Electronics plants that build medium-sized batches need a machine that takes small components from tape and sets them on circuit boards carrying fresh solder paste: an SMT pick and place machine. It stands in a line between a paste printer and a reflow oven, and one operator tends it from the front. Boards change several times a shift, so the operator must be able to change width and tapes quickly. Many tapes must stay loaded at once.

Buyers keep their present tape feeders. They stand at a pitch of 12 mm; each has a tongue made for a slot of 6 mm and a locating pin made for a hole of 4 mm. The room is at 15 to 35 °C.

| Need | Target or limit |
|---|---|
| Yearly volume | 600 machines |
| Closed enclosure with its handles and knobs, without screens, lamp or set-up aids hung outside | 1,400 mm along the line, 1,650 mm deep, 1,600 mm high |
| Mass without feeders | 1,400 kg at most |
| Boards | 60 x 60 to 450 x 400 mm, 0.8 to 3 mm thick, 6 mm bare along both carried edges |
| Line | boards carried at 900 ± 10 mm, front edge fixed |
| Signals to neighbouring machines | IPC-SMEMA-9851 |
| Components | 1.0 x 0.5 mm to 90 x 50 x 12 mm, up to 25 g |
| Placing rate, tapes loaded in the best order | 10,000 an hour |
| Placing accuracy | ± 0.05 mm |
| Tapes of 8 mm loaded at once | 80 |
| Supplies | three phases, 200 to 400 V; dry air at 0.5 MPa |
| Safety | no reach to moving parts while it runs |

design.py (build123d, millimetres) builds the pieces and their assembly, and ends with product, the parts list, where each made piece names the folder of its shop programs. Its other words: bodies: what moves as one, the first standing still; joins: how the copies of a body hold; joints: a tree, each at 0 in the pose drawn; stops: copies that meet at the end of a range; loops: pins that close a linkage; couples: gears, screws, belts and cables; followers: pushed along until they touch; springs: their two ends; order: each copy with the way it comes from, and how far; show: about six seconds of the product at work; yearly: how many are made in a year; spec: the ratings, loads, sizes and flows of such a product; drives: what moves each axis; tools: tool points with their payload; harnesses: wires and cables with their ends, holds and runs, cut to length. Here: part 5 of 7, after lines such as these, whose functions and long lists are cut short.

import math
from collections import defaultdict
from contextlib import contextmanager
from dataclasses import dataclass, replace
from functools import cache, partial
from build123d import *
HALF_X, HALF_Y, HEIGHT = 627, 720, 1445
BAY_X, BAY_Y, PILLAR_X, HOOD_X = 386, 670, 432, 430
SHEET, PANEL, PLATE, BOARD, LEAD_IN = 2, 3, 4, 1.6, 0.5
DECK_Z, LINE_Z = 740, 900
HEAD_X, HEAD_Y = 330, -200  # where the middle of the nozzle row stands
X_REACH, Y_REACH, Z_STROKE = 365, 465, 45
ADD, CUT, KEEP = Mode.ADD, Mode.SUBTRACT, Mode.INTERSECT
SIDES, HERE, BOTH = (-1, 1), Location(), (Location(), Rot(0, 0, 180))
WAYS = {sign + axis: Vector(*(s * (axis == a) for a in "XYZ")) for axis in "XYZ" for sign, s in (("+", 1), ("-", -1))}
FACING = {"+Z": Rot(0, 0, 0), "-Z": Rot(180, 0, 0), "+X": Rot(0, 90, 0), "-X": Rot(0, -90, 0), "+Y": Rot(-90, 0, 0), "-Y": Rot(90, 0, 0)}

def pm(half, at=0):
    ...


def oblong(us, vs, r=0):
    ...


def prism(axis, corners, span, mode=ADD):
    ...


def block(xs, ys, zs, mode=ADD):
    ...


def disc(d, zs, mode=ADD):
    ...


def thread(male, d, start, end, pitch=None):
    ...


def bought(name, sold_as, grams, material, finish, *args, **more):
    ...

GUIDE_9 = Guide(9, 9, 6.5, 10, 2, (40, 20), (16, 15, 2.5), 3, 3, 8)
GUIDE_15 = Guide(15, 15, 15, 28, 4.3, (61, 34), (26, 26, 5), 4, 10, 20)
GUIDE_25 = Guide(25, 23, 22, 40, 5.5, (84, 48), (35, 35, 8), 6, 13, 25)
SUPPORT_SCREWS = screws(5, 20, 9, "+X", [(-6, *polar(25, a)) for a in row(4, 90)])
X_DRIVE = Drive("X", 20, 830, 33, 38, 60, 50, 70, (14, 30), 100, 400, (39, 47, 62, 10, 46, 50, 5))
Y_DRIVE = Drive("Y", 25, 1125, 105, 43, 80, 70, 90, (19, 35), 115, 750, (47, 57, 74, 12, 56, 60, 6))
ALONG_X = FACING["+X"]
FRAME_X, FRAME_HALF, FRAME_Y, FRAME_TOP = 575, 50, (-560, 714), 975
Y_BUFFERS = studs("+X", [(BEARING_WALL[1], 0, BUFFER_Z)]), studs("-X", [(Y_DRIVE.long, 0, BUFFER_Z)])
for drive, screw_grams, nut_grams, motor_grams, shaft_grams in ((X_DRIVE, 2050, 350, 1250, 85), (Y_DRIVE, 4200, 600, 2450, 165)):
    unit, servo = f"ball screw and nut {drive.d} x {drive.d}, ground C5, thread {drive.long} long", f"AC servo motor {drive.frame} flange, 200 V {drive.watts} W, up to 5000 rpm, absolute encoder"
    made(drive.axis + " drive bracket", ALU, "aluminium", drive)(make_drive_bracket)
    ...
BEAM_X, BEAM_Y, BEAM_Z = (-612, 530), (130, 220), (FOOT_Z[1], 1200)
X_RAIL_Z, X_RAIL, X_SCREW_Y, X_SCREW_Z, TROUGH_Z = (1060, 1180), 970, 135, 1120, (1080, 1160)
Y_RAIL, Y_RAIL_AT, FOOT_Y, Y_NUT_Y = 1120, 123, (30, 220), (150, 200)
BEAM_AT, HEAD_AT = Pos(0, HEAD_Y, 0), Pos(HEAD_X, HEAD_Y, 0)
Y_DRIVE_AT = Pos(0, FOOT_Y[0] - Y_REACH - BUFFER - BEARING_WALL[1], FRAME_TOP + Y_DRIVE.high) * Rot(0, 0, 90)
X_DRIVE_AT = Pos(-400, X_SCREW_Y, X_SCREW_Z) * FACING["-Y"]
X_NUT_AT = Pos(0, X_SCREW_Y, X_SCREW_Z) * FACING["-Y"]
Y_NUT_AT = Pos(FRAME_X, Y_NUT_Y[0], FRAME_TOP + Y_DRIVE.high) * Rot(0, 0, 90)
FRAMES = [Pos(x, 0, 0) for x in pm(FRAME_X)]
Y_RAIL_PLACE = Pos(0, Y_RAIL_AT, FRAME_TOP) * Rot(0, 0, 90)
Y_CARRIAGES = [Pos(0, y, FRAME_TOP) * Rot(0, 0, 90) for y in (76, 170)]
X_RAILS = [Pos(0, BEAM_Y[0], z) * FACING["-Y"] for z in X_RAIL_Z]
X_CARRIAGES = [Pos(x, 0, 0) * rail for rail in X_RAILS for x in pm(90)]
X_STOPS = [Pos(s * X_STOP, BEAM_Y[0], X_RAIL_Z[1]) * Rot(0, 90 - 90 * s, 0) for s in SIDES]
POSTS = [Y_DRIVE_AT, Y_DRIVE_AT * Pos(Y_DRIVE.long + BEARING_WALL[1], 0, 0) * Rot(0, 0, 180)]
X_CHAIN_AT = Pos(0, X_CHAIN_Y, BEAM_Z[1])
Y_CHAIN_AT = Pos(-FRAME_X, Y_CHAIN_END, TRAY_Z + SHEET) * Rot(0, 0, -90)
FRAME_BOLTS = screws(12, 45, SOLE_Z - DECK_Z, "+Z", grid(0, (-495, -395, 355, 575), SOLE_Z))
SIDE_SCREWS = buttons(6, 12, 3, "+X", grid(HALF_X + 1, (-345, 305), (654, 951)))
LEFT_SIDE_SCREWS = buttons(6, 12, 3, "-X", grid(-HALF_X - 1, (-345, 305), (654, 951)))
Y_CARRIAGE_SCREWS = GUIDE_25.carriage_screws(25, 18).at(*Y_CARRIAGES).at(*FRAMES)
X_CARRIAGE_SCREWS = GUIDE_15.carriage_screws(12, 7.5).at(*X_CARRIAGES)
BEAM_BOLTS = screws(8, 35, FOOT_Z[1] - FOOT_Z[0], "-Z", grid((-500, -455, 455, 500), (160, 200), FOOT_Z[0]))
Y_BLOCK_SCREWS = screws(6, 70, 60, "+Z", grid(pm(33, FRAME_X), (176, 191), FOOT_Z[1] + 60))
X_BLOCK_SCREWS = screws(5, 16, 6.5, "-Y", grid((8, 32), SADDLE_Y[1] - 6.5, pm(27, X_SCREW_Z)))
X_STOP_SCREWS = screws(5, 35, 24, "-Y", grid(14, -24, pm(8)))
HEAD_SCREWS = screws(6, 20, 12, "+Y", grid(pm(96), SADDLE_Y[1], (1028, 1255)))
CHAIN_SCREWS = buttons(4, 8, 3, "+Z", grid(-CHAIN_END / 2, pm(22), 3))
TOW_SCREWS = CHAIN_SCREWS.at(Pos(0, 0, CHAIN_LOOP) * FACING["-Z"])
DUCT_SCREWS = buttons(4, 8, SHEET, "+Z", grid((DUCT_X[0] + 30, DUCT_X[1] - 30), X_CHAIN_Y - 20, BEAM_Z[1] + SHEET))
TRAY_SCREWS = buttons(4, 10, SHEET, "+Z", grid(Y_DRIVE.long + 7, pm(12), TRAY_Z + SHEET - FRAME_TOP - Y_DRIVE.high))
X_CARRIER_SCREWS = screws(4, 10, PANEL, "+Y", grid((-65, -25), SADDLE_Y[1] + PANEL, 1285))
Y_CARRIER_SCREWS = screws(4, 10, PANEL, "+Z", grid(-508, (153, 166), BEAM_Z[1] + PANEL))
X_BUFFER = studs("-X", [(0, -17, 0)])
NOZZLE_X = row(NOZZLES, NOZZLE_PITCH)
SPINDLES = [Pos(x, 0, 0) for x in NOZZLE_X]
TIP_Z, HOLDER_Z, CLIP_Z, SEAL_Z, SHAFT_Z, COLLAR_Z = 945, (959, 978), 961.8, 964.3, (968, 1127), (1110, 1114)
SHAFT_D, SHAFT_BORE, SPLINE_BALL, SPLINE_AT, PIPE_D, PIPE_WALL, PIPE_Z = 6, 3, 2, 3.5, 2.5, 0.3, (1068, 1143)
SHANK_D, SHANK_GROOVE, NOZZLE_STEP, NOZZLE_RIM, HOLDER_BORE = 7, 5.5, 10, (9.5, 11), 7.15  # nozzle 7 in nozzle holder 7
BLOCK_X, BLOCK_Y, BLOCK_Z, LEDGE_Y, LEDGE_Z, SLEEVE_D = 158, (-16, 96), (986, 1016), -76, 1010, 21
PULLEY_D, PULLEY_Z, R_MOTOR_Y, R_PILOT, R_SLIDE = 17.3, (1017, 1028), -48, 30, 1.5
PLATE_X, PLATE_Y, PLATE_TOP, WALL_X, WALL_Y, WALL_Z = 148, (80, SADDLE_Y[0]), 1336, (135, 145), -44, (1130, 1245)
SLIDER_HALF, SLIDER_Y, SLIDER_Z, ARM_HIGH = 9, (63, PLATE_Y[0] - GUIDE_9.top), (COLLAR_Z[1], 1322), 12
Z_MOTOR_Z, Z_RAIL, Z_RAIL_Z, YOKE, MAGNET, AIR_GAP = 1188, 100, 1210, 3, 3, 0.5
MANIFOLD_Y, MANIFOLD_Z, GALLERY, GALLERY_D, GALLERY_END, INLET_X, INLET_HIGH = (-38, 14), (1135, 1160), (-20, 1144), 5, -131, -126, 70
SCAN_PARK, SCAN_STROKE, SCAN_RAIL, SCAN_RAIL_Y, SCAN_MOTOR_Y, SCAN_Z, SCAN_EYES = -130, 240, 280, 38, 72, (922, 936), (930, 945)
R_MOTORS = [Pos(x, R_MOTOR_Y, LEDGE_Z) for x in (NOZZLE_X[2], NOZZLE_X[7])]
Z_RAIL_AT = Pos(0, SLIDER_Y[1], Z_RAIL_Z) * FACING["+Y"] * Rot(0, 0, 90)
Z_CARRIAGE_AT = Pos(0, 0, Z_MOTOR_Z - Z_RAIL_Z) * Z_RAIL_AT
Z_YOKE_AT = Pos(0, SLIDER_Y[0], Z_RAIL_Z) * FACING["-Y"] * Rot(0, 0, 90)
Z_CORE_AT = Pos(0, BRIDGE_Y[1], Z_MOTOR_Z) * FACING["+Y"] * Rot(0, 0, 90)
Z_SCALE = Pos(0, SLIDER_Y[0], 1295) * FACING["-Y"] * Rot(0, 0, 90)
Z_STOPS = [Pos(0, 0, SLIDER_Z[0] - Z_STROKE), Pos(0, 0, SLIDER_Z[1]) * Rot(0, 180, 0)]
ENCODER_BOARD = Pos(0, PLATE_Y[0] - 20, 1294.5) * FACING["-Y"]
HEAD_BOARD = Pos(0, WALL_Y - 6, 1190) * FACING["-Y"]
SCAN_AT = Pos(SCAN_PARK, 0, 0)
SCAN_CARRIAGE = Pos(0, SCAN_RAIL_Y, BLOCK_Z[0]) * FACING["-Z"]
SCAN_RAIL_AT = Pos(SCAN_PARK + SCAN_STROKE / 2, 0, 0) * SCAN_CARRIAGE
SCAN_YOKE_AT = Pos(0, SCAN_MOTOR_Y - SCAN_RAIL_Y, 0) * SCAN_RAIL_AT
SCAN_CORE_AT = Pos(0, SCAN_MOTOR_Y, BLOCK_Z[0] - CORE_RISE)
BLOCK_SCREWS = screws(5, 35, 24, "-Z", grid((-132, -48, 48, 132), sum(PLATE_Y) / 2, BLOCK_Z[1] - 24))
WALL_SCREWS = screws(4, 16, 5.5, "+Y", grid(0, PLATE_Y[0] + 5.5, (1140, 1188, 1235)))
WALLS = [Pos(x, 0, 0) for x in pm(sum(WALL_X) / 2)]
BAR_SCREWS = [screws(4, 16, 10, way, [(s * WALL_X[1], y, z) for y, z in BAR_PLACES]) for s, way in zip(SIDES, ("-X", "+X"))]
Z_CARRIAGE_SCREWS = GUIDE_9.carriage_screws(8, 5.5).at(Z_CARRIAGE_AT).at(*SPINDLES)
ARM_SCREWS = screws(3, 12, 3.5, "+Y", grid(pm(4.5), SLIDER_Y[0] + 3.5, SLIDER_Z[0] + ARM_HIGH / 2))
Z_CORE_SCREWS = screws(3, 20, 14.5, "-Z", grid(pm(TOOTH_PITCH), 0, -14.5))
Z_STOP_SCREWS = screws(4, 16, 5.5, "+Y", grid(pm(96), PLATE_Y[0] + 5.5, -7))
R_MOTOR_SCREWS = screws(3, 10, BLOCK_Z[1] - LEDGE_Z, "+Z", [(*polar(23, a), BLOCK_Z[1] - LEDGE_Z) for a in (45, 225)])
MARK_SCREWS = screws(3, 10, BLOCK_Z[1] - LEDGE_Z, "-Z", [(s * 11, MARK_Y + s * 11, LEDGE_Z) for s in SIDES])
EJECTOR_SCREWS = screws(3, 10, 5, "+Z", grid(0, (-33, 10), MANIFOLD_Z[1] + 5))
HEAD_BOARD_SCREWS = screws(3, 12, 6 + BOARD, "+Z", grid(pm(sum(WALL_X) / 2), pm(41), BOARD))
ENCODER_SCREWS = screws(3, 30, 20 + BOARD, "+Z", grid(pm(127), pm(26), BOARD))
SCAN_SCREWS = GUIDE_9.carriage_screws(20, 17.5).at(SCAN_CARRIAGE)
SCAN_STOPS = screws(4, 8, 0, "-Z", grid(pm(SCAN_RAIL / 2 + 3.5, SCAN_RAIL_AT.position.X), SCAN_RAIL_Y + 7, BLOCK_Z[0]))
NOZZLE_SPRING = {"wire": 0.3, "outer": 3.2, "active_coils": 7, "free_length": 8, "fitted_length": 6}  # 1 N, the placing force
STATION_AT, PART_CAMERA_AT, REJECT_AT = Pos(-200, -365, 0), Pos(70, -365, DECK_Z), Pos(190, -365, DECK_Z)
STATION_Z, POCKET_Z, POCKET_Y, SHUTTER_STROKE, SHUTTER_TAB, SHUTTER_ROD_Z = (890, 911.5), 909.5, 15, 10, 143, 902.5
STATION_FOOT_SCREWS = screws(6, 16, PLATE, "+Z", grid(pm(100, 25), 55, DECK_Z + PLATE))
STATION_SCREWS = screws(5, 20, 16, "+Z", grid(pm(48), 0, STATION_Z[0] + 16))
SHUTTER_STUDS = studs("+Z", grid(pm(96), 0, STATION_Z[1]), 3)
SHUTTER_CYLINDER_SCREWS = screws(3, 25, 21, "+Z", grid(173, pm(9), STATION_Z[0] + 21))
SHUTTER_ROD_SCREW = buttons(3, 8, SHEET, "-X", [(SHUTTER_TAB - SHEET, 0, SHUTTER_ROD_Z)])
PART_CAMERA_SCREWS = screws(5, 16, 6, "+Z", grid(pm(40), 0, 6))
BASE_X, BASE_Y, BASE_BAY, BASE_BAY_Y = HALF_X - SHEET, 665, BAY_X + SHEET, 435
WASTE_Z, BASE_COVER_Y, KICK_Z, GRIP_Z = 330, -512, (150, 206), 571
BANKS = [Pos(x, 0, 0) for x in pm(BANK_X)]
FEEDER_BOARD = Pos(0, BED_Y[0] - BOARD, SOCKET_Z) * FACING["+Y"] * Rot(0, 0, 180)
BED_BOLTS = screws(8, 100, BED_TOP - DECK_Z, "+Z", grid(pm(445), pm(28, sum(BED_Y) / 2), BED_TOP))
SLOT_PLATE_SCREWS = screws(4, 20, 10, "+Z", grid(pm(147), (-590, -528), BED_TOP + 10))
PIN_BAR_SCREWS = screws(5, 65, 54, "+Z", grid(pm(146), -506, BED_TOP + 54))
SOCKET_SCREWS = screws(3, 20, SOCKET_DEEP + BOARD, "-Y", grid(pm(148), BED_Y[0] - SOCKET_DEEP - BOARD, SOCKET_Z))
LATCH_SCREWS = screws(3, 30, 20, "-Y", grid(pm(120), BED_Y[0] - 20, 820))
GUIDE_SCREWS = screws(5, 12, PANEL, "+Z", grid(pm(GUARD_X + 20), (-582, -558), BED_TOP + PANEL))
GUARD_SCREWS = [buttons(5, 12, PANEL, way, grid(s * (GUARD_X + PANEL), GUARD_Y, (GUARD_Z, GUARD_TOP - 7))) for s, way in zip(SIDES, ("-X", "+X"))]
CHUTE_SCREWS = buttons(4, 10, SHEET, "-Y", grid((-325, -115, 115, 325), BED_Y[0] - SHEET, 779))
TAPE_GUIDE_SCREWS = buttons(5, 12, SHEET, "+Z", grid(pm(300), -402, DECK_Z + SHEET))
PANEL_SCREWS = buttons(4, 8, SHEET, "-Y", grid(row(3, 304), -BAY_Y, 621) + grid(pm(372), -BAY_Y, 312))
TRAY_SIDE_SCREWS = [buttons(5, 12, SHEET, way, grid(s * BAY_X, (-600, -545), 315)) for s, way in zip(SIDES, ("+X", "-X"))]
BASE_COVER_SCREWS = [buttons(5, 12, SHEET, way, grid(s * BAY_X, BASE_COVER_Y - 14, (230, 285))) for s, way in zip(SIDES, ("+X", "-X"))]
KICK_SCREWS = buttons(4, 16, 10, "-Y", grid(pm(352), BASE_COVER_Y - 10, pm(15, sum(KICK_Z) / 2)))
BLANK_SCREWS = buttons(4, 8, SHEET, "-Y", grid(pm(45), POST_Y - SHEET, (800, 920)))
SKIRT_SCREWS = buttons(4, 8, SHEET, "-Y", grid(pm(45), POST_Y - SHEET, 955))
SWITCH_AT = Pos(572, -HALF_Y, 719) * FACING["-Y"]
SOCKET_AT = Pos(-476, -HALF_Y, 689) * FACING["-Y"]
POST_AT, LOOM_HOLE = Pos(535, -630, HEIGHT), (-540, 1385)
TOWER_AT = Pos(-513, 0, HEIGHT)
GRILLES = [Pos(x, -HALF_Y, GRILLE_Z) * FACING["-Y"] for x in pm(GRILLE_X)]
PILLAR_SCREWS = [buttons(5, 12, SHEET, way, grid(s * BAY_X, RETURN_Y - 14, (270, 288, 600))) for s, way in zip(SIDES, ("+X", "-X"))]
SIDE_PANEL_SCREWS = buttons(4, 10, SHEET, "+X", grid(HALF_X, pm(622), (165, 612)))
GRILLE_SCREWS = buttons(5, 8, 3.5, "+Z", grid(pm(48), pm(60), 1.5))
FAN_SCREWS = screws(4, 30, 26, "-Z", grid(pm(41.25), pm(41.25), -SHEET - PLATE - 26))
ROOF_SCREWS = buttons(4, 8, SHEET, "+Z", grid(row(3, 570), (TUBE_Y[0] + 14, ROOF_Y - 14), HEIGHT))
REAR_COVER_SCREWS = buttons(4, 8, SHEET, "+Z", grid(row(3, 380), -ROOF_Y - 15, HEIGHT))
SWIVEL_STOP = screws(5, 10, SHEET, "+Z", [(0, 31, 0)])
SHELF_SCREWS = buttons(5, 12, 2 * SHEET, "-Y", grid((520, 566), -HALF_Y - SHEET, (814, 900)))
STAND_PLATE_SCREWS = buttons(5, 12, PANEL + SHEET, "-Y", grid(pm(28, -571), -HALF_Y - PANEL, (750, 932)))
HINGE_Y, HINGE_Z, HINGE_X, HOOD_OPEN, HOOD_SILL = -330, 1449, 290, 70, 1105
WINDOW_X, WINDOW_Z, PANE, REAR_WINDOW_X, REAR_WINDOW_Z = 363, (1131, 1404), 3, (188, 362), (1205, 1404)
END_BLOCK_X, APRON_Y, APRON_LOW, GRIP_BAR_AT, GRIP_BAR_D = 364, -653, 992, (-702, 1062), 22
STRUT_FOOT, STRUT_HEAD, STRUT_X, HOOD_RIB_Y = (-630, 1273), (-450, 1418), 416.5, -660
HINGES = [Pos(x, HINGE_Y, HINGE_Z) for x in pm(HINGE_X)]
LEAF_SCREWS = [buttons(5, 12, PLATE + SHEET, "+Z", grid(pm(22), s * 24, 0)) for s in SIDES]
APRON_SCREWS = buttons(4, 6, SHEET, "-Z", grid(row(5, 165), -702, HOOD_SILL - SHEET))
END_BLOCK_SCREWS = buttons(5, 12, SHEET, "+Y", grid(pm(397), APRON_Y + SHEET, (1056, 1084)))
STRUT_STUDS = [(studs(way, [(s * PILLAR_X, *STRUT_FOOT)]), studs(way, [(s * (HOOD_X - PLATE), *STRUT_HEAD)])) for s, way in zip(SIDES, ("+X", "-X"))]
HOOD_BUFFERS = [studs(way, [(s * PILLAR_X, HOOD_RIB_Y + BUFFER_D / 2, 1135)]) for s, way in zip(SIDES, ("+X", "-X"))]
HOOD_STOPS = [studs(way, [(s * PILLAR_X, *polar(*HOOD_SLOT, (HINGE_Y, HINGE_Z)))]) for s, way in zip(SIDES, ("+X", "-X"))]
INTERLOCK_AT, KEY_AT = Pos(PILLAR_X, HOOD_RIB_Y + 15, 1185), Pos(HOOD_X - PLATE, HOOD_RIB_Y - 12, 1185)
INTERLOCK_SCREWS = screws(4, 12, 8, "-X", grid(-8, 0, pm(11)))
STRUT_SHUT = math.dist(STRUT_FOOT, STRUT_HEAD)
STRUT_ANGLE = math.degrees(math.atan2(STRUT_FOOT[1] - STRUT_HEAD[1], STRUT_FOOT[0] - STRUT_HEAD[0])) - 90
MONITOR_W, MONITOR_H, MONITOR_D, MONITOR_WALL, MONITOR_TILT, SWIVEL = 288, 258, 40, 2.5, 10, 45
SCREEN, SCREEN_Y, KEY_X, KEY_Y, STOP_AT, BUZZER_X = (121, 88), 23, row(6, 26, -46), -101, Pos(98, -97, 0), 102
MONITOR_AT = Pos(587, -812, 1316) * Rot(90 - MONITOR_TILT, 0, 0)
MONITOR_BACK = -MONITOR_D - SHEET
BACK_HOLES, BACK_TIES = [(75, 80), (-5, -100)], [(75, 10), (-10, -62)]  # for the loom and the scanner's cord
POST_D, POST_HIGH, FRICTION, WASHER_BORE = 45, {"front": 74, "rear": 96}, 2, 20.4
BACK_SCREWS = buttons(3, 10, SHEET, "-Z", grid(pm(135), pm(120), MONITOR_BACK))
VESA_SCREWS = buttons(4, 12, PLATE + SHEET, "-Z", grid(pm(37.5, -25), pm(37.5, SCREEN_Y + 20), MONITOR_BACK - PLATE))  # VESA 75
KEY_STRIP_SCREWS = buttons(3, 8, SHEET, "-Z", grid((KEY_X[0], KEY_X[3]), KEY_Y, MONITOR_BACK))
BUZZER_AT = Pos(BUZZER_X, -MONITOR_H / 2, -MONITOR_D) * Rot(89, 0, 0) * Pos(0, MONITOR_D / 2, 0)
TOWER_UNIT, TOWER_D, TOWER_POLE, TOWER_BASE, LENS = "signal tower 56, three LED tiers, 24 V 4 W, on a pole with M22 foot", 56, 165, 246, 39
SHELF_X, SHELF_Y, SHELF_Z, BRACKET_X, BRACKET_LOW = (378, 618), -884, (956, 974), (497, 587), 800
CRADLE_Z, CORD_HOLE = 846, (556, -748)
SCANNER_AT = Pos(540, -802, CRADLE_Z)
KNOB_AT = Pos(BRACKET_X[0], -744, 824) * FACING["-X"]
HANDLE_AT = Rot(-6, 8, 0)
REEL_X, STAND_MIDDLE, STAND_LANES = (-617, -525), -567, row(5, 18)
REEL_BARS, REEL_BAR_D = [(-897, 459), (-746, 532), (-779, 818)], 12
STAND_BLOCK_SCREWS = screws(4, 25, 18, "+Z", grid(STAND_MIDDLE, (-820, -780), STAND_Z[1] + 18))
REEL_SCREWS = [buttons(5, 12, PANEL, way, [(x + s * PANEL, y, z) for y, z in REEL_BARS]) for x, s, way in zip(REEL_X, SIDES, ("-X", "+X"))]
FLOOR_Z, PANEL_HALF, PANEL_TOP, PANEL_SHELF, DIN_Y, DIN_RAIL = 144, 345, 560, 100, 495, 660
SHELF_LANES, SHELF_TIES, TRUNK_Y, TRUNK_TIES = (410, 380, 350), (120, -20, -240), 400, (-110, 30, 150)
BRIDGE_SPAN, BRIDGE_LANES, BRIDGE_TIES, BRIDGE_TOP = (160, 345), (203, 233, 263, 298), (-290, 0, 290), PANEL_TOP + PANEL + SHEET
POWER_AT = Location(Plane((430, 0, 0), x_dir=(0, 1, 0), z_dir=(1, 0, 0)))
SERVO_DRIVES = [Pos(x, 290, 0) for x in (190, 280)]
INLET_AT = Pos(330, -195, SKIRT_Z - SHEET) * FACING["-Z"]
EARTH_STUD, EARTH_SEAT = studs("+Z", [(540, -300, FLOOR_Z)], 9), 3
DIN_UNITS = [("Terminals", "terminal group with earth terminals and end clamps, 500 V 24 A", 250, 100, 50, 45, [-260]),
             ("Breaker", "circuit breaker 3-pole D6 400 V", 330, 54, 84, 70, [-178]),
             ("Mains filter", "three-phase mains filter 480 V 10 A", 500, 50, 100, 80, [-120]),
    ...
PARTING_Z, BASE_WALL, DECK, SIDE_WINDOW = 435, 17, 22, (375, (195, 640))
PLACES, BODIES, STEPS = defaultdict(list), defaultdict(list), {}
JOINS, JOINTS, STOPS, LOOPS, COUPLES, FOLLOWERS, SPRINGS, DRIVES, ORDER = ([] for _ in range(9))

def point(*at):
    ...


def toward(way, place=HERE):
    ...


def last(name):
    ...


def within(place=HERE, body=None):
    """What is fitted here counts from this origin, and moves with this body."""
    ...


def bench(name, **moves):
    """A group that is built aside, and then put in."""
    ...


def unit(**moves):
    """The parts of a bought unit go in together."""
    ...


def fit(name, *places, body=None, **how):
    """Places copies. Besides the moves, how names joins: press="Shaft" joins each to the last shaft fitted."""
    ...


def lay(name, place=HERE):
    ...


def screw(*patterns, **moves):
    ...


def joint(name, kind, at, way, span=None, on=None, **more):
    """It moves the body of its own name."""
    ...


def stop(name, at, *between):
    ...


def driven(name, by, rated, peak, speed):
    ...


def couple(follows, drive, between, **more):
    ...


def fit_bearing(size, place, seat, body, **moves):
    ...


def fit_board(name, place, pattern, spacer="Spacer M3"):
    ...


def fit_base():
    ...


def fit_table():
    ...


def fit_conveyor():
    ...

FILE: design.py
def fit_stations():
    with within(STATION_AT):
        fit("Station pedestal", z=20)
        fit("Nozzle station", z=20)
        screw(STATION_FOOT_SCREWS, STATION_SCREWS)
        for k, x in enumerate(NOZZLE_X[:2], 1):
            with within(Pos(x, -POCKET_Y, POCKET_Z - NOZZLE_RIM[0])):
                fit_nozzle(f"spare nozzle {k}", z=30)
        for k, x in enumerate(NOZZLE_X, 1):
            with within(Pos(x, POCKET_Y, POCKET_Z - NOZZLE_RIM[0])):
                fit_nozzle(f"fine nozzle {k}", z=30)
        with bench("shutter", z=40):
            with unit():
                fit("Shutter cylinder")
                fit("Shutter rod", body="shutter")
            with within(body="shutter"):
                fit("Station shutter", x=-10)
                screw(SHUTTER_ROD_SCREW)
        fit("Shoulder screw 2.5", *SHUTTER_STUDS.seats, out=10)
        screw(SHUTTER_CYLINDER_SCREWS)
        joint("shutter", "slide", (SHUTTER_TAB, 0, SHUTTER_ROD_Z), "-X", (0, SHUTTER_STROKE))
    for at in (0, SHUTTER_STROKE):
        stop("shutter", at, "Shutter rod", "Shutter cylinder")
    driven("shutter", ("Shutter cylinder", "Shutter rod"), 22, 35, 100)
    fit("Part camera", PART_CAMERA_AT, z=20)
    screw(PART_CAMERA_SCREWS.at(PART_CAMERA_AT))
    with within(REJECT_AT), bench("reject tray", z=20):
        fit("Reject tray")
        fit("Pin magnet", z=-10, glue="Reject tray", magnet="Base")
    for turn in BOTH:
        with within(turn):
            fit("Tape guide", y=-280)
            screw(TAPE_GUIDE_SCREWS, z=200)


def fit_screw_drive(drive, nut_at, axis, rated, peak, speed):
    """The nut goes into its block from the motor's end; the brackets follow."""
    name, rotor = drive.axis, f"{drive.axis.lower()} screw"
    with bench(rotor, z=120):
        fit(name + " nut block", nut_at[0], body=axis)
        with unit(x=-drive.long):
            fit(name + " screw", body=rotor)
            fit(name + " nut", nut_at[1], body=axis)
        with within(nut_at[1], axis):
            screw(drive.nut_screws)
        with bench(rotor + " fixed end", x=-70):
            fit(name + " drive bracket")
            with unit(x=30):
                fit("Screw support")
                fit("Support rings", body=rotor)
            screw(SUPPORT_SCREWS)
        fit("Screw lock nut", Pos(-42, 0, 0) * ALONG_X, body=rotor, x=-80)
        fit(name + " coupling", body=rotor, x=-70, clamp=name + " screw")
        with bench(rotor + " free end", x=30):
            fit(name + " end bracket")
            JOINS.append([fit_bearing("6002", Pos(drive.long + 2, 0, 0) * ALONG_X, name + " end bracket", rotor, x=-15), last(name + " screw"), "press"])
    screw(drive.foot_screws, drive.end_screws)
    with unit(x=-40):
        fit(name + " motor case")
        fit(name + " motor shaft", body=rotor, clamp=name + " coupling")
    screw(drive.motor_screws)
    joint(rotor, "hinge", (0, 0, 0), "+X")
    couple(rotor, axis, (name + " screw", name + " nut"), ratio=-360 / drive.d, unit=True)
    driven(axis, (name + " motor case", name + " motor shaft"), rated, peak, speed)


def fit_y_axis():
    span = pm(Y_REACH, -HEAD_Y)
    fit("Y frame", *FRAMES, z=250)
    for s, frame in zip(SIDES, FRAMES):
        screw(FRAME_BOLTS.at(frame), x=80 * s)
    fit("Y rail", *(frame * Y_RAIL_PLACE for frame in FRAMES), z=20)
    screw(GUIDE_25.rail_screws(Y_RAIL).at(Y_RAIL_PLACE).at(*FRAMES))
    joint("y axis", "slide", (FRAME_X, HEAD_Y, FRAME_TOP), "+Y", span)
    with within(BEAM_AT, "y axis"):
        for carriage in Y_CARRIAGES[::-1]:
            fit("Carriage 25", *(frame * carriage for frame in FRAMES), y=-460)
        fit("Left beam foot", z=20)
        fit("Right beam foot", z=20)
        screw(Y_CARRIAGE_SCREWS)
    with within(FRAMES[1] * Y_DRIVE_AT):
        beam = (FRAMES[1] * Y_DRIVE_AT).inverse() * BEAM_AT
        fit_screw_drive(Y_DRIVE, (beam, beam * Y_NUT_AT), "y axis", 540, 1620, 1500)
        for at, seat in zip(span, Y_BUFFERS):
            stop("y axis", at, "Right beam foot", fit("Buffer", *seat.seats, out=10))
    with within(BEAM_AT, "y axis"):
        screw(Y_BLOCK_SCREWS)
    with within(FRAMES[0]):
        fit("Tray post", *POSTS, z=20)
        screw(Y_DRIVE.end_screws.at(*POSTS))
        fit("Buffer", *Y_BUFFERS[1].at(*POSTS).seats, out=10)


def fit_x_axis():
    span = pm(X_REACH, -HEAD_X)
    with within(BEAM_AT, "y axis"):
        joint("x axis", "slide", (HEAD_X, BEAM_Y[0], X_SCREW_Z), "+X", span)
        with bench("beam", z=200):
            fit("X beam")
            fit("X rail", *X_RAILS, out=20)
            screw(GUIDE_15.rail_screws(X_RAIL).at(*X_RAILS))
            carriages = [fit("Carriage 15", Pos(HEAD_X, 0, 0) * place, body="x axis", x=290) for place in X_CARRIAGES]
            with within(X_DRIVE_AT):
                head = X_DRIVE_AT.inverse() * Pos(HEAD_X, 0, 0)
                fit_screw_drive(X_DRIVE, (head, head * X_NUT_AT), "x axis", 360, 1070, 1400)
            for at, place, carriage in zip(span, X_STOPS, carriages[2:]):
                with within(place):
                    with bench(f"x buffer {at}", y=-30):
                        fit("X buffer block")
                        stop("x axis", at, carriage, fit("Buffer", *X_BUFFER.seats, out=10))
                    screw(X_STOP_SCREWS)
            with within(Pos(HEAD_X, 0, 0), "x axis"):
                fit("X saddle", y=-20)
                screw(X_CARRIAGE_SCREWS, X_BLOCK_SCREWS)
        screw(BEAM_BOLTS)
        fit("Beam duct", z=20)
        screw(DUCT_SCREWS)


def fit_chains():
    fit("Y chain tray", z=20)
    screw(TRAY_SCREWS.at(*POSTS).at(FRAMES[0]))
    with unit(z=30):
        fit("Y chain", Y_CHAIN_AT)
        fit("Y chain loop", Y_CHAIN_AT, body="y axis")
    screw(CHAIN_SCREWS.at(Y_CHAIN_AT))
    with within(BEAM_AT, "y axis"):
        fit("Y chain carrier", z=20)
        with unit(z=20):
            fit("X chain", X_CHAIN_AT)
            fit("X chain loop", X_CHAIN_AT, body="x axis")
        screw(Y_CARRIER_SCREWS, TOW_SCREWS.at(Y_CHAIN_AT), CHAIN_SCREWS.at(X_CHAIN_AT))
    with within(HEAD_AT, "x axis"):
        fit("X chain carrier", z=40)
        screw(X_CARRIER_SCREWS, TOW_SCREWS.at(X_CHAIN_AT))


def fit_nozzle(name, **moves):
    with bench(name, **moves):
        fit("Nozzle body")
        fit("Fine nozzle tip" if "fine" in name else "Nozzle tip", z=25)
        fit("Nozzle spring", Pos(0, 0, 13), z=15)
        fit("Nozzle plug", Pos(0, 0, 13 + NOZZLE_SPRING["fitted_length"]), z=10, press="Nozzle body")
        if "spare" in name:
            fit("Suction pad", z=-10, press="Nozzle tip")


def fit_motor_core(name):
    with bench(name, z=20):
        fit("Motor core")
        fit("Motor winding", z=20, glue="Motor core")
    screw(Z_CORE_SCREWS)


def fit_spindle(k):
    sleeve, slider, spindle = f"sleeve {k}", f"z {k}", f"spindle {k}"
    with unit(z=40):
        fit("Spline bearing", Pos(0, 0, BLOCK_Z[0]), press="Spindle block")
        fit("Spline nut", body=sleeve)
    fit("Spindle pulley", Pos(0, 0, PULLEY_Z[0]), body=sleeve, z=20, press="Spline nut")
    with within(body=spindle):
        with bench(spindle, z=-140):
            fit("Nozzle shaft")
            fit("Nozzle holder", Rot(0, 0, -90), z=-15, glue="Nozzle shaft")
            fit("Nozzle seal", Pos(0, 0, SEAL_Z), z=-10)
            fit("Nozzle clip", Pos(0, 0, CLIP_Z) * Rot(0, 0, -90), y=-15, snap="Nozzle holder")
        spring = fit("Return spring", Pos(0, 0, PULLEY_Z[1]), z=100)
        fit("Spring collar", z=25, press="Nozzle shaft")
    with within(body=slider), bench(slider, z=60):
        fit("Z slider")
        fit("Z rail", Z_RAIL_AT, out=10)
        fit("Z arm", y=-10)
        screw(GUIDE_9.rail_screws(Z_RAIL, 40).at(Z_RAIL_AT), ARM_SCREWS)
        JOINS.append([fit_bearing("686", Pos(0, 0, SLIDER_Z[0]), "Z arm", spindle, z=-10), last("Nozzle shaft"), "press"])
        fit("Z yoke", Z_YOKE_AT, out=10, glue="Z slider")
        fit("Z magnets", Z_YOKE_AT, out=10, glue="Z yoke")
        fit("Z scale", Z_SCALE, out=10, glue="Z slider")
    with within(body=spindle):
        with bench(f"seal cap {k}", z=20):
            fit("Seal cap", glue="Nozzle shaft")
            fit("Pipe seal", Pos(0, 0, SHAFT_Z[1] + 0.65), z=-15)
    joint(sleeve, "hinge", (0, 0, BLOCK_Z[0]), "+Z")
    joint(slider, "slide", (0, SLIDER_Y[1], Z_MOTOR_Z), "+Z", (-Z_STROKE, 0))
    joint(spindle, "slide", (0, 0, BLOCK_Z[1]), "+Z", (-Z_STROKE, 0), on=sleeve)
    stop(slider, -Z_STROKE, "Z slider", "Z stop strip-1")
    stop(slider, 0, "Z slider", "Z stop strip-2")
    LOOPS.append({"between": [spindle, slider], "at": point(0, 0, SLIDER_Z[0] + 2), "axis": [0, 0, 1]})
    SPRINGS.append({"copy": spring, "from": [sleeve, point(0, 0, PULLEY_Z[1])], "to": [spindle, point(0, 0, COLLAR_Z[0])]})
    driven(slider, (f"Motor core-{k}", "Z magnets"), 10, 25, 1000)


def fit_scan_unit():
    fit("Scan rail", SCAN_RAIL_AT, out=10)
    screw(GUIDE_9.rail_screws(SCAN_RAIL, 40).at(SCAN_RAIL_AT))
    fit("Scan yoke", SCAN_YOKE_AT, out=10, glue="Spindle block")
    fit("Scan magnets", SCAN_YOKE_AT, out=10, glue="Scan yoke")
    fit("Scan scale", SCAN_RAIL_AT, out=10, glue="Spindle block")
    joint("scan", "slide", (SCAN_PARK, SCAN_RAIL_Y, BLOCK_Z[0]), "+X", (0, SCAN_STROKE))
    fit("Carriage 9", SCAN_AT * SCAN_CARRIAGE, body="scan", x=-50)
    for at, seat in zip((0, SCAN_STROKE), SCAN_STOPS.seats):
        screw(replace(SCAN_STOPS, seats=(seat,)))
        stop("scan", at, "Carriage 9", "Cap screw M4x8")
    with within(SCAN_AT, "scan"):
        with bench("scan unit", z=-30):
            fit("Scan housing")
            with within(SCAN_CORE_AT):
                fit_motor_core("scan core")
            fit("Scan camera", *(Pos(0, 0, z) for z in SCAN_EYES), y=70, glue="Scan housing")
            fit("Scan prism", z=20, glue="Scan housing")
            fit("Scan light", z=10, glue="Scan housing")
            fit("Scan read head", SCAN_CARRIAGE, z=10, glue="Scan housing")
        screw(SCAN_SCREWS)
    driven("scan", ("Motor core", "Scan magnets"), 10, 25, 1500)


def fit_head():
    with within(HEAD_AT, "x axis"):
        with bench("head", y=-60):
            fit("Spindle block")
            fit("Head plate", z=20)
            fit("Carriage 9", *(place * Z_CARRIAGE_AT for place in SPINDLES), y=-10)
            screw(BLOCK_SCREWS, Z_CARRIAGE_SCREWS)
            for k, place in enumerate(SPINDLES, 1):
                with within(place):
                    fit_spindle(k)
            for k, place in enumerate(Z_STOPS, 1):
                with within(place):
                    with bench(f"z stop {k}", x=280):
                        fit("Z stop bar")
                        fit("Z stop strip", Pos(0, PLATE_Y[0] - 10, -2), z=10, glue="Z stop bar")
                    screw(Z_STOP_SCREWS)
            for group, (side, place) in enumerate(zip(("left", "right"), R_MOTORS)):
                with within(place):
                    with unit(z=-30):
                        fit("R motor case")
                        fit("R motor shaft", body=f"{side} r")
                    screw(R_MOTOR_SCREWS)
                    fit("R motor pulley", Pos(0, 0, 8.5), body=f"{side} r", z=20, clamp="R motor shaft")
                    joint(f"{side} r", "hinge", (0, 0, 0), "+Z", (-180, 180))
                driven(f"{side} r", ("R motor case", "R motor shaft"), 0.16, 0.48, 3600)
                belt = lay("R belt", Pos(place.position.X, 0, 0))
                for n in range(5):
                    k = 5 * group + n + 1
                    couple(f"sleeve {k}", f"{side} r", (f"Spindle pulley-{k}", "R motor pulley"), belt=belt, crossed=n % 2 == 1)
            fit("Mark camera", z=60)
            fit("Head wall", *WALLS, y=-20)
            screw(MARK_SCREWS, WALL_SCREWS.at(*WALLS))
            with bench("stator bridge", y=-120):
                fit("Stator bridge")
                for k, place in enumerate(SPINDLES, 1):
                    with within(place * Z_CORE_AT):
                        fit_motor_core(f"z core {k}")
            with bench("manifold", z=180):
                fit("Manifold")
                fit("Gallery plug", Pos(WALL_X[0], *GALLERY) * FACING["+X"], out=10)
                fit("Head air fitting", Pos(INLET_X, GALLERY[0], MANIFOLD_Z[1]), z=10)
                fit("Air pipe", *(Pos(x, 0, PIPE_Z[0]) for x in NOZZLE_X), z=-15, glue="Manifold")
                fit("Ejector", *SPINDLES, z=10)
                screw(EJECTOR_SCREWS.at(*SPINDLES))
            screw(*BAR_SCREWS)
            fit_scan_unit()
            fit_board("Encoder board", ENCODER_BOARD, ENCODER_SCREWS, "Long spacer")
            fit_board("Head board", HEAD_BOARD, HEAD_BOARD_SCREWS)
        screw(HEAD_SCREWS)
        for k, x in enumerate(NOZZLE_X, 1):
            with within(Pos(x, 0, TIP_Z), f"spindle {k}"):
                fit_nozzle(f"nozzle {k}", z=-25, y=-200)
            JOINS.append([last("Nozzle body"), f"Nozzle clip-{k}", "snap"])


def fit_bay(side):
    fit("Bank bed", z=20)
    screw(BED_BOLTS)
    for place in BANKS:
        with within(place):
            fit("Slot plate", z=20)
            fit("Pin bar", z=20)
            fit("Feeder board", FEEDER_BOARD, y=-30)
            fit("Socket strip", y=-30)
            fit("Latch bar", y=-30)
            screw(SLOT_PLATE_SCREWS, PIN_BAR_SCREWS, SOCKET_SCREWS, LATCH_SCREWS)
    fit("Left bank guide", z=20)
    fit("Right bank guide", z=20)
    fit("Guard bar" if side == "front" else "Rear guard bar", y=-30)
    screw(GUIDE_SCREWS, *GUARD_SCREWS)
    fit("Base cover", y=-170)
    fit("Kick strip", y=-170)
    fit("Waste tray", y=-240)
    screw(*BASE_COVER_SCREWS, KICK_SCREWS, *TRAY_SIDE_SCREWS)
    fit("Left lower pillar", y=-60)
    fit("Right lower pillar", y=-60)
    screw(*PILLAR_SCREWS)
    with bench(f"{side} chute", y=-130):
        fit("Chute cover")
        fit("Centre post" if side == "front" else "Rear centre post", y=-10, weld="Chute cover")
    with bench(f"{side} lower panel", y=-80):
        fit("Lower panel")
        fit("Panel grip", Pos(0, -BAY_Y, GRIP_Z) * FACING["-Y"], out=30, glue="Lower panel")
    screw(CHUTE_SCREWS, PANEL_SCREWS)

def fit_housing():
    with bench("housing", z=760):
        sides = [fit("Left side cover", Pos(-HALF_X, 0, 0))]
        fit("Front cross tube", x=10, weld="Left side cover")
        fit("Rear cross tube", x=10, weld="Left side cover")
        sides.append(fit("Right side cover", Pos(BASE_X, 0, 0), x=10, weld=("Front cross tube", "Rear cross tube")))
        for turn, pillars, covers in zip(BOTH, (("Stand pillar", "Switch pillar"), ("Rear right pillar", "Rear left pillar")), (sides, sides[::-1])):
            with within(turn):
                for s, hand, pillar, cover in zip(SIDES, ("Left", "Right"), pillars, covers):
                    fit(pillar, y=-20, weld=cover)
                    fit("Rear pillar rib" if "Rear" in pillar else "Pillar rib", Pos(s * (PILLAR_X + PLATE / 2), 0, 0), x=-10 * s, weld=pillar)
                    fit(f"{hand} bay cheek", x=-30 * s, weld=pillar)
                fit("Post pad", POST_AT, z=-10, weld=pillar)
        fit("Shelf backing", y=10, weld="Switch pillar")
        fit("Stand backing", y=10, weld="Stand pillar")
    fit("Conveyor cover", Pos(HALF_X, 0, 0), x=10)
    fit("Conveyor cover", Pos(-HALF_X - 1, 0, 0), x=-10)
    screw(SIDE_SCREWS, LEFT_SIDE_SCREWS)
    for side, place in zip(("left", "right"), GRILLES):
        with within(place):
            with bench(f"{side} fan", z=-10):
                fit("Fan plate")
                fit("Fan", z=-10)
                screw(FAN_SCREWS)
            fit("Vent grille", z=10)
            screw(GRILLE_SCREWS)
    with within(SWITCH_AT):
        fit("Main switch", z=-8.5, y=60)
        fit("Panel nut M22", z=10)
        fit("Switch knob", body="main switch", z=30)
        joint("main switch", "hinge", (0, 0, 0), "+Z", (0, 90), holds_by=[last("Main switch"), last("Switch knob")])
    with within(SOCKET_AT):
        fit("Socket plate", z=10)
        fit("Feeder socket", z=20)
        fit("Panel nut M16", Pos(0, 0, -SHEET - 4), z=-15)
    for seat in HOOD_BUFFERS:
        fit("Buffer", *seat.seats, out=10)
    fit("Interlock", INTERLOCK_AT, x=-10)
    screw(INTERLOCK_SCREWS.at(INTERLOCK_AT), x=-6, y=-100)
    with bench("roof", z=30):
        fit("Roof")
        with within(TOWER_AT):
            with unit(z=20):
                fit("Tower base")
                for k, name in enumerate(("Green tier", "Amber tier", "Red tier", "Tower cap")):
                    fit(name, Pos(0, 0, TOWER_BASE + k * LENS))
            fit("Panel nut M22", Pos(0, 0, -SHEET - 4), z=-15)
    screw(ROOF_SCREWS)


def fit_hood():
    joint("hood", "hinge", (0, HINGE_Y, HINGE_Z), "-X", (0, HOOD_OPEN), holds_by=["Gas spring tube-1", "Gas spring rod-1"])
    for s, side, (foot, _) in zip(SIDES, ("left", "right"), STRUT_STUDS):
        tube, rod = f"{side} gas spring", f"{side} gas spring rod"
        fit("Strut spacer 12", *foot.seats, out=15, y=-120)
        with unit(x=-20 * s, y=-300), within(Pos(s * STRUT_X, *STRUT_HEAD) * Rot(STRUT_ANGLE, 0, 0)):
            fit("Gas spring tube", body=tube)
            fit("Gas spring rod", body=rod)
            joint(tube, "hinge", (0, 0, 0), "+X", on="hood")
            joint(rod, "slide", (0, 0, 0), "+Z", (-15, 135), on=tube)
            LOOPS.append({"between": [rod, "frame"], "at": point(0, 0, STRUT_SHUT), "axis": [1, 0, 0]})
        fit("Shoulder screw 19", *foot.seats, out=25, y=-120)
    with within(body="hood"), bench("hood", slant=(0, -300, 330)):
        fit("Hood skin")
        fit("Hood beam", z=-10, weld="Hood skin")
        for s in SIDES:
            fit("Hood rib", Pos(s * (HOOD_X - PLATE / 2), 0, 0), x=10 * s, weld=("Hood skin", "Hood beam"))
        fit("Hood window", slant=(0, 400, -100), glue="Hood skin")
        fit("Interlock key", KEY_AT, x=-10)
        fit("Hood apron", z=-10)
        screw(INTERLOCK_SCREWS.at(KEY_AT), x=-6, y=400)
        screw(APRON_SCREWS)
        with bench("grip", y=-80):
            fit("Grip bar", Pos(-END_BLOCK_X - 14.5, *GRIP_BAR_AT) * ALONG_X)
            fit("Left grip block", x=-20, glue="Grip bar")
            fit("Right grip block", x=20, glue="Grip bar")
        screw(END_BLOCK_SCREWS)
    for place in HINGES:
        with unit(z=20):
            fit("Fixed leaf", place)
            fit("Moving leaf", place, body="hood")
    screw(LEAF_SCREWS[1].at(*HINGES))
    with within(body="hood"):
        screw(LEAF_SCREWS[0].at(*HINGES))
    for (_, head), seat in zip(STRUT_STUDS, HOOD_STOPS):
        fit("Strut spacer 6", *head.seats, body="hood", z=-65, y=1200)
        fit("Shoulder screw 13", *head.seats, body="hood", out=20, z=-65, y=1200)
        fit("Shoulder screw 7", *seat.seats, out=15, z=-70, y=1200)
    stop("hood", 0, "Hood rib", "Buffer")
    stop("hood", HOOD_OPEN, "Hood rib", "Shoulder screw 7")
    with within(BOTH[1]):
        fit("Bay blank", y=-70)
        with bench("rear cover", slant=(0, -300, 330)):
            fit("Rear cover")
            fit("Rear window", *(Pos(x, 0, 0) for x in pm(sum(REAR_WINDOW_X) / 2)), y=20, glue="Rear cover")
        screw(BLANK_SCREWS, REAR_COVER_SCREWS, SKIRT_SCREWS)


def fit_monitor(side):
    monitor = f"{side} monitor"
    fit("Swivel washer", POST_AT, z=10)
    fit("Grommet", Pos(HALF_X, *LOOM_HOLE) * FACING["+X"], out=10)
    with within(body=monitor), bench(monitor, y=-160):
        with within(MONITOR_AT):
            fit("Monitor back")
            with unit(z=20):
                fit("Key strip")
                for x, colour in zip(KEY_X, ("White", "White", "White", "Yellow", "Red", "Green")):
                    fit(f"{colour} key", Pos(x, KEY_Y, 0))
            fit("Display", z=20)
            screw(KEY_STRIP_SCREWS)
            fit("Grommet", *(Pos(x, y, MONITOR_BACK) * FACING["-Z"] for x, y in BACK_HOLES), out=10)
        fit("Monitor arm", y=20)
        screw(VESA_SCREWS.at(MONITOR_AT))
    with within(POST_AT):
        screw(SWIVEL_STOP)
        fit("Friction washer", Pos(0, 0, 1 + PLATE), z=10)
        post = fit(f"{side.title()} monitor post", z=25)
        fit("Post cap", Pos(0, 0, POST_HIGH[side]), z=10, glue=post)
        joint(monitor, "hinge", (0, 0, 0), "+Z", (0, SWIVEL), holds_by=[last("Friction washer"), last("Monitor arm")])
    for at in (0, SWIVEL):
        stop(monitor, at, "Monitor arm", "Cap screw M5x10")


def close_monitor(side):
    button = f"{side} stop button"
    with within(MONITOR_AT, f"{side} monitor"):
        with bench(f"{side} bezel", z=60):
            fit("Monitor bezel")
            fit("Buzzer", BUZZER_AT, out=15)
            fit("Panel nut M16", BUZZER_AT * Pos(0, 0, -MONITOR_WALL - 4), out=-10, z=-40)
            with within(STOP_AT):
                with unit(z=30):
                    fit("Stop body")
                    fit("Stop head", body=button)
                fit("Panel nut M22", Pos(0, 0, -MONITOR_WALL - 4), z=-40)
                joint(button, "slide", (0, 0, 0), "-Z", (0, 4), holds_by=[last("Stop body"), last("Stop head")])
        screw(BACK_SCREWS, y=400)


def fit_shelf():
    with bench("shelf", y=-20):
        fit("Shelf")
        fit("Shelf bracket", z=-20, weld="Shelf")
        fit("Grommet", Pos(*CORD_HOLE, SHELF_Z[1]), z=10)
    screw(SHELF_SCREWS)
    fit("Scanner cradle", y=-120)
    fit("Star knob", KNOB_AT, out=15)
    with within(SCANNER_AT), unit(y=-90):
        fit("Scanner", rests="Scanner cradle")
        fit("Scanner bumper")
        fit("Scanner boot", HANDLE_AT)


def fit_feeder_stand():
    bars = [Pos(REEL_X[0], y, z) * ALONG_X for y, z in REEL_BARS]
    with bench("feeder stand", y=-20):
        fit("Stand plate")
        fit("Feeder stand", y=-10, weld="Stand plate")
        fit("Stand cheek", x=-10, weld=("Feeder stand", "Stand plate"))
        fit("Stand lid", z=30, weld="Feeder stand")
        fit("Reel frame", Pos(REEL_X[0] - PANEL, 0, 0), Pos(REEL_X[1], 0, 0), y=-10, weld="Stand plate")
    screw(STAND_PLATE_SCREWS)
    for k, place in enumerate(bars, 1):
        with bench(f"reel bar {k}", y=-200):
            fit("Reel bar", place)
            if k < len(bars):
                fit("Reel roller", place * Pos(0, 0, 0.3), x=100)
            else:
                fit("Tape guide collar", place * Pos(0, 0, 38), x=60, press="Reel bar")
    fit("Stand slot block", z=30)
    screw(*REEL_SCREWS, STAND_BLOCK_SCREWS)


fit_base()
fit_table()
fit_conveyor()
fit_stations()
fit_y_axis()
fit_x_axis()
fit_head()
fit_chains()
for side, turn in zip(("front", "rear"), BOTH):
    with within(turn):
        fit_bay(side)
fit_housing()
fit_hood()
for side, turn in zip(("front", "rear"), BOTH):
    with within(turn):
        fit_monitor(side)
fit_shelf()
fit_feeder_stand()
for side, turn in zip(("front", "rear"), BOTH):
    with within(turn):
        close_monitor(side)
        fit("Side panel", x=20)
        screw(SIDE_PANEL_SCREWS)

# ================================================================ Wiring
# 400 V 6 A: gland, terminals, main switch, breaker, filter, transformer.
# 200 V 10 A: transformer to the 24 V supply, and through both contactors to the X and Y drives and the 36 V supply.
# 36 V 10 A: through both chains to the head board (R and scan motors, ejectors, cameras) and the encoder board (Z motors).
# 24 V 10 A: computer and control board, which fuses head, conveyor board, banks, monitors, tower, camera, fans and safety relay;
#   the contactors' fourth poles feed the conveyor board's steppers and valves.
# Both stop buttons and the hood's interlock have two channels each to the safety relay, which drops the contactors.
# Air 0.45 MPa: inlet, air unit, then valves and cylinders, and through both chains to the ejectors.

CUTS = {  # the free lengths of each harness, run by run
    "Mains cord": [61, 445],
    "Earth": [365],
    "Main switch": [145, 205, 295, 270],
    "Filter": [105],
    "Transformer": [610],
    "Contactors": [90],
    "Power": [555, 60, 145, 125, 135, 85, 85, 115, 85, 70, 165],
    "Control supply": [110, 80, 100, 135, 110, 120, 165, 292, 292, 340, 445, 110, 170, 175, 155, 145, 305, 235],
    "Drive link": [130],
    "Board link": [205],
    "Field bus": [300],
    "Valves": [100, 120, 70],
    "Air unit": [235, 90],
    "Air feed": [350],
    "Valve feed": [67],
    "Cylinder hoses": [560, 145, 420, 160, 430, 180, 365, 200, 360, 430, 355, 220, 200, 185, 175],
    "Part camera": [180, 450, 560, 240],
    "Conveyor": [180, 360, 220, 455, 235, 95, 140, 95, 200, 95, 180, 330, 390, 240, 295, 165, 145, 120, 105],
    "Front banks": [360, 640, 205, 120, 190, 580],
    "Rear banks": [380, 545, 100, 580, 100, 120],
    "Y motor": [285, 275, 890, 225, 175, 150],
    "Gantry": [265, 265, 185, 210, 190, 440, 230, 150, 292, 292, 230, 270, 245, 241, 302, 361, 790, 255, 155, 158, 340, 190, 770, 140, 190, 290, 125, 175],
    "Encoder board": [320],
    "Z motor 1": [65],
    "Ejector 1": [270],
    "Z motor 2": [65],
    "Ejector 2": [220],
    "Z motor 3": [65],
    "Ejector 3": [240],
    "Z motor 4": [65],
    "Ejector 4": [190],
    "Z motor 5": [65],
    "Ejector 5": [210],
    "Z motor 6": [65],
    "Ejector 6": [160],
    "Z motor 7": [65],
    "Ejector 7": [180],
    "Z motor 8": [65],
    "Ejector 8": [135],
    "Z motor 9": [65],
    "Ejector 9": [155],
    "Z motor 10": [65],
    "Ejector 10": [115],
    "R motor 1": [205, 55, 105],
    "R motor 2": [240, 55, 105],
    "Mark camera": [95, 50, 80],
    "Scan unit": [75, 65, 85, 60, 20, 21, 225, 115, 245, 140, 210, 150, 140, 85, 120, 95, 125],
    "Front monitor": [105, 375, 140, 292, 292, 185, 85, 135, 63, 230, 665, 230, 450, 430, 135, 190, 120, 155, 250, 150, 200],
    "Rear monitor": [220, 390, 195, 220, 292, 292, 200, 555, 221, 450, 430, 135, 190, 120, 155],
    "Left pillar": [175, 150, 290, 230, 490, 215, 230, 555, 320, 120, 125, 150],
    "Scanner cord": [34, 366, 810],
}
HARNESSES, MOUNT_HIGH, UNDER_DECK, PILLAR_Y = [], 4, DECK_Z - DECK, SHEET - HALF_Y
COLOURS = "brown black grey white violet orange pink red".split()
PHASES, STOP_LOOPS, TRIGGER = "L1 L2 L3", "{0}_A1 {0}_A2 {0}_B1 {0}_B2", "+24V GND SHOT"
MOTOR, ENCODER = "{0}_W {0}_V {0}_U", "+5V GND {0}_A_P {0}_A_N {0}_B_P {0}_B_N {0}_INDEX_P {0}_INDEX_N"


@bought("Tie mount", "adhesive cable tie mount 12.5 x 12.5", 0.4, "PA6", "black plastic", 0)
@bought("Stud mount", "cable tie mount 12.5 x 12.5, swivelling on a stud M5 x 8", 2, "PA6", "black plastic", 8, threads=[thread(True, 5, 0, -8)])
def make_tie_mount(stud):
    with BuildPart() as p:
        disc(5, (-stud, 1))
        prism("Z", oblong(pm(6.25), pm(6.25), 1), (0, MOUNT_HIGH))
        block(pm(2.2), pm(7), (1, 2.8), CUT)
    return p.part


def harness(name, after="Stand slot block"):
    HARNESSES.append({"name": name, "after": last(after), "ends": {}, "holds": {}, "runs": [], "wires": [], "cables": []})


def entered(kind, name, entry):
    HARNESSES[-1][kind][name] = entry
    return name


def end(name, on, by, at, out, row=None, **words):
    return entered("ends", name, {**({"on": last(on)} if on else {}), "by": by, "at": point(*at), "out": toward(out), **({"row": toward(row)} if row else {}), **words})


def plug(board, ref, name=None):
    return entered("ends", name or f"J{ref}", {"board": last(board), "ref": f"J{ref}", "keyed": "label"})


def hold(at, along, **by):
    """Without a word it is a breakout."""
    return entered("holds", f"h{len(HARNESSES[-1]['holds']) + 1}", {**{word: last(copy) for word, copy in by.items()}, "at": point(*at), "along": toward(along)})


def mount(on, at, facing, along, bundle):
    """A tie on a mount, which is fitted as soon as its piece or group is there: screwed into the base, stuck on elsewhere."""
    on, place = last(on), Location(Plane(at, x_dir=WAYS[along], z_dir=WAYS[facing]))
    if on == last("Base"):
        copy = fit("Stud mount", place, **({"out": 100, "x": -750} if facing == "-Z" else {"out": 10}))
    else:
        copy = fit("Tie mount", place, body=next(body for body, members in BODIES.items() if on in members), out=8, glue=on)
    steps, step = STEPS[on]
    steps.insert(steps.index(step) + 1 if steps is ORDER else len(steps), ORDER.pop())
    return hold((place * Pos(0, 0, MOUNT_HIGH + bundle / 2)).position, along, tie=copy)


def shelf_tie(side, lane, k, bundle):
    return hold((side * SHELF_LANES[lane], SHELF_TIES[k], PANEL_TOP + PANEL + bundle / 2), "+Y", tie="Power panel" if side > 0 else "Control panel")


def bridge_ties(lane, bundle):
    return [hold((x, BRIDGE_LANES[lane], BRIDGE_TOP + bundle / 2), "+X", tie="Cable bridge") for x in BRIDGE_TIES]


def run(*way, **more):
    """Ends, holds and the points by which the fitter leads it; it gives the last of them."""
    cuts, via = CUTS[HARNESSES[-1]["name"]], []
    for item in way[:-1]:
        via += [item, cuts.pop(0)] if isinstance(item, str) else [point(*item)]
    HARNESSES[-1]["runs"].append({"via": [*via, way[-1]], **more})
    return way[-1]


def cores(nets, pins):
    """Net, pins and colour; a single pin number counts on."""
    for k, net in enumerate(nets.split()):
        yield net, *(str(p + k if isinstance(p, int) else p[k]) for p in pins), {"PE": "green-yellow", "GND": "blue"}.get(net, COLOURS[k % len(COLOURS)])


def wires(a, b, nets, size, amps, pins=(1, 1)):
    HARNESSES[-1]["wires"] += [[net, f"{a}.{i}", f"{b}.{j}", f"{size} {colour}", 0 if net == "PE" else amps] for net, i, j, colour in cores(nets, pins)]


def cable(a, b, kind, d, nets="", amps=0.1, pins=(1, 1)):
    HARNESSES[-1]["cables"].append({"kind": kind, "d": d, "from": a, "to": b, **({"cores": [[*core, 0 if core[0] == "PE" else amps] for core in cores(nets, pins)]} if nets else {})})


def terminals(name, of, side, deep=22, along=0, k=1, pitch=8):
    """A row of terminals on the top (1) or underside (-1) of a unit on the rail."""
    high, reach, places = next(entry[4:] for entry in DIN_UNITS if entry[0] == of)
    at = (POWER_AT.position.X + deep, places[k - 1] + along, DIN_Y + side * (high / 2 if deep < 0.7 * reach else 22.5))
    return end(name, f"{of}-{k}", "ferrule", at, (0, 0, side), "+Y", pitch=pitch)


def tagged(nets, tag):
    return " ".join(f"{net}_{tag}" for net in nets.split())


def servo_cables(axis):
    cable("drive", "motor", "4x0.5 screened robot cable 600 V", 6.2, MOTOR.format(axis) + " PE", 4 if axis == "Y" else 2.6)
    cable("feedback", "encoder", "6x0.14 screened robot cable", 5, tagged("5V 0V DATA_P DATA_N CLOCK_P CLOCK_N", axis))


def wire_mains():
    x, y, z = INLET_AT.position
    harness("Mains cord", "Cable bridge")
    run(end("supply", None, "open", (x, y, 60), "+Z"), hold((x, y, z - 7), "+Z", by="Mains gland"), (345, y, 240), (428, -210, 290), (460, -275, 370), terminals("inlet", "Terminals", -1, along=-25))
    cable("supply", "inlet", "4x2.5 cable 600 V", 11, PHASES + " PE", 6)
    harness("Earth", "Cable bridge")
    run(terminals("bar", "Terminals", -1, along=5), (480, -255, 380), (530, -245, 200), end("stud", "Earth stud", "ring M5", (EARTH_STUD.seats[0] * Pos(0, 0, EARTH_SEAT)).position, "+Y", "+Z"))
    wires("bar", "stud", "PE", "2.5 mm2", 0)
    harness("Main switch")
    fork = hold((465, -330, 630), (0, -1, 0.6))
    run(terminals("feed", "Terminals", 1), (452, -265, 580), fork)
    run(terminals("breaker", "Breaker", 1), (452, -200, 595), fork)
    run(fork, (490, -430, 735), (497, -480, 752), mount("Base", (497, -560, DECK_Z), "+Z", "+Y", 13), (505, -630, 775), (550, -680, 830),
        end("switch", "Main switch", "ferrule", (SWITCH_AT * Pos(0, 26, -26)).position, "+Z", "+X", pitch=7))
    cable("feed", "switch", "3x1.5 cable 600 V", 7.4, PHASES, 6)
    cable("switch", "breaker", "3x1.5 cable 600 V", 7.4, tagged(PHASES, "ON"), 6, (4, 1))
    harness("Filter", "Cable bridge")
    run(terminals("breaker", "Breaker", -1, 42), (472, -150, 410), terminals("filter", "Mains filter", -1, 42))
    wires("breaker", "filter", tagged(PHASES, "FUSED"), "1.5 mm2 600 V", 6)
    harness("Transformer", "Cable bridge")
    run(terminals("filter", "Mains filter", 1), (410, -120, 615), (250, -120, 590), (30, -110, 490), end("primary", "Transformer", "ferrule", (-15, -100, FLOOR_Z + 260), "+Z", "+Y", pitch=10))
    cable("filter", "primary", "4x1.5 cable 600 V", 8, tagged(PHASES, "CLEAN") + " PE", 6)
    harness("Contactors", "Cable bridge")
    run(terminals("K1", "Contactor", 1), (452, -40, 570), terminals("K2", "Contactor", 1, k=2))
    wires("K1", "K2", tagged(PHASES, "K1"), "1.5 mm2 600 V", 8)
    harness("Power", "Cable bridge")
    ties = [hold((POWER_AT.position.X + 8, y, TRUNK_Y), "+Y", tie="Power panel") for y in TRUNK_TIES]
    fork = hold((442, -165, 385), (0, 1, 0.6))
    run(end("secondary", "Transformer", "ferrule", (35, -100, FLOOR_Z + 235), "+X", "+Y", pitch=10), (250, -200, 320), (425, -215, 280), (462, -200, 330), fork, ties[0], (450, -40, TRUNK_Y), ties[1], (450, 90, TRUNK_Y), ties[2], cover="ties")
    run(terminals("bar", "Terminals", -1, along=30, pitch=6), (445, -220, 400), fork)
    run(ties[0], (445, -75, 415), terminals("K1", "Contactor", -1))
    run(terminals("K2", "Contactor", -1, k=2), (445, -5, 415), ties[1])
    run(ties[1], (455, 95, 400), terminals("logic", "Logic supply", -1, 40))
    run(ties[2], (455, 190, 402), terminals("head", "Head supply", -1, 40, 10))
    wires("secondary", "K1", tagged(PHASES, "200"), "1.5 mm2 600 V", 8)
    wires("secondary", "logic", tagged("L1 L2", "200"), "1.5 mm2 600 V", 1.5)
    wires("K2", "head", tagged("L2 L3", "K2"), "1.5 mm2 600 V", 2, (2, 1))
    for k, (name, place) in enumerate(zip(("Y drive", "X drive"), SERVO_DRIVES), 1):
        run(ties[2], (450, place.position.X - 10, 398), end(name, f"Servo drive-{k}", "ferrule", (POWER_AT * place * Pos(0, 75, 30)).position, "+Z", "+Y", pitch=8))
    wires("K2", "Y drive", tagged(PHASES, "K2"), "1.5 mm2 600 V", 4)
    wires("K2", "X drive", tagged(PHASES, "K2"), "1.5 mm2 600 V", 2.5)
    for k, (name, pin) in enumerate((("secondary", 4), ("logic", 3), ("head", 3), ("Y drive", 4), ("X drive", 4)), 1):
        wires("bar", name, "PE", "1.5 mm2", 0, (k, pin))


def computer(name, by, y, z=320):
    return end(name, "Computer", by, (-500, y, z), "-X", "+Y", keyed="label")
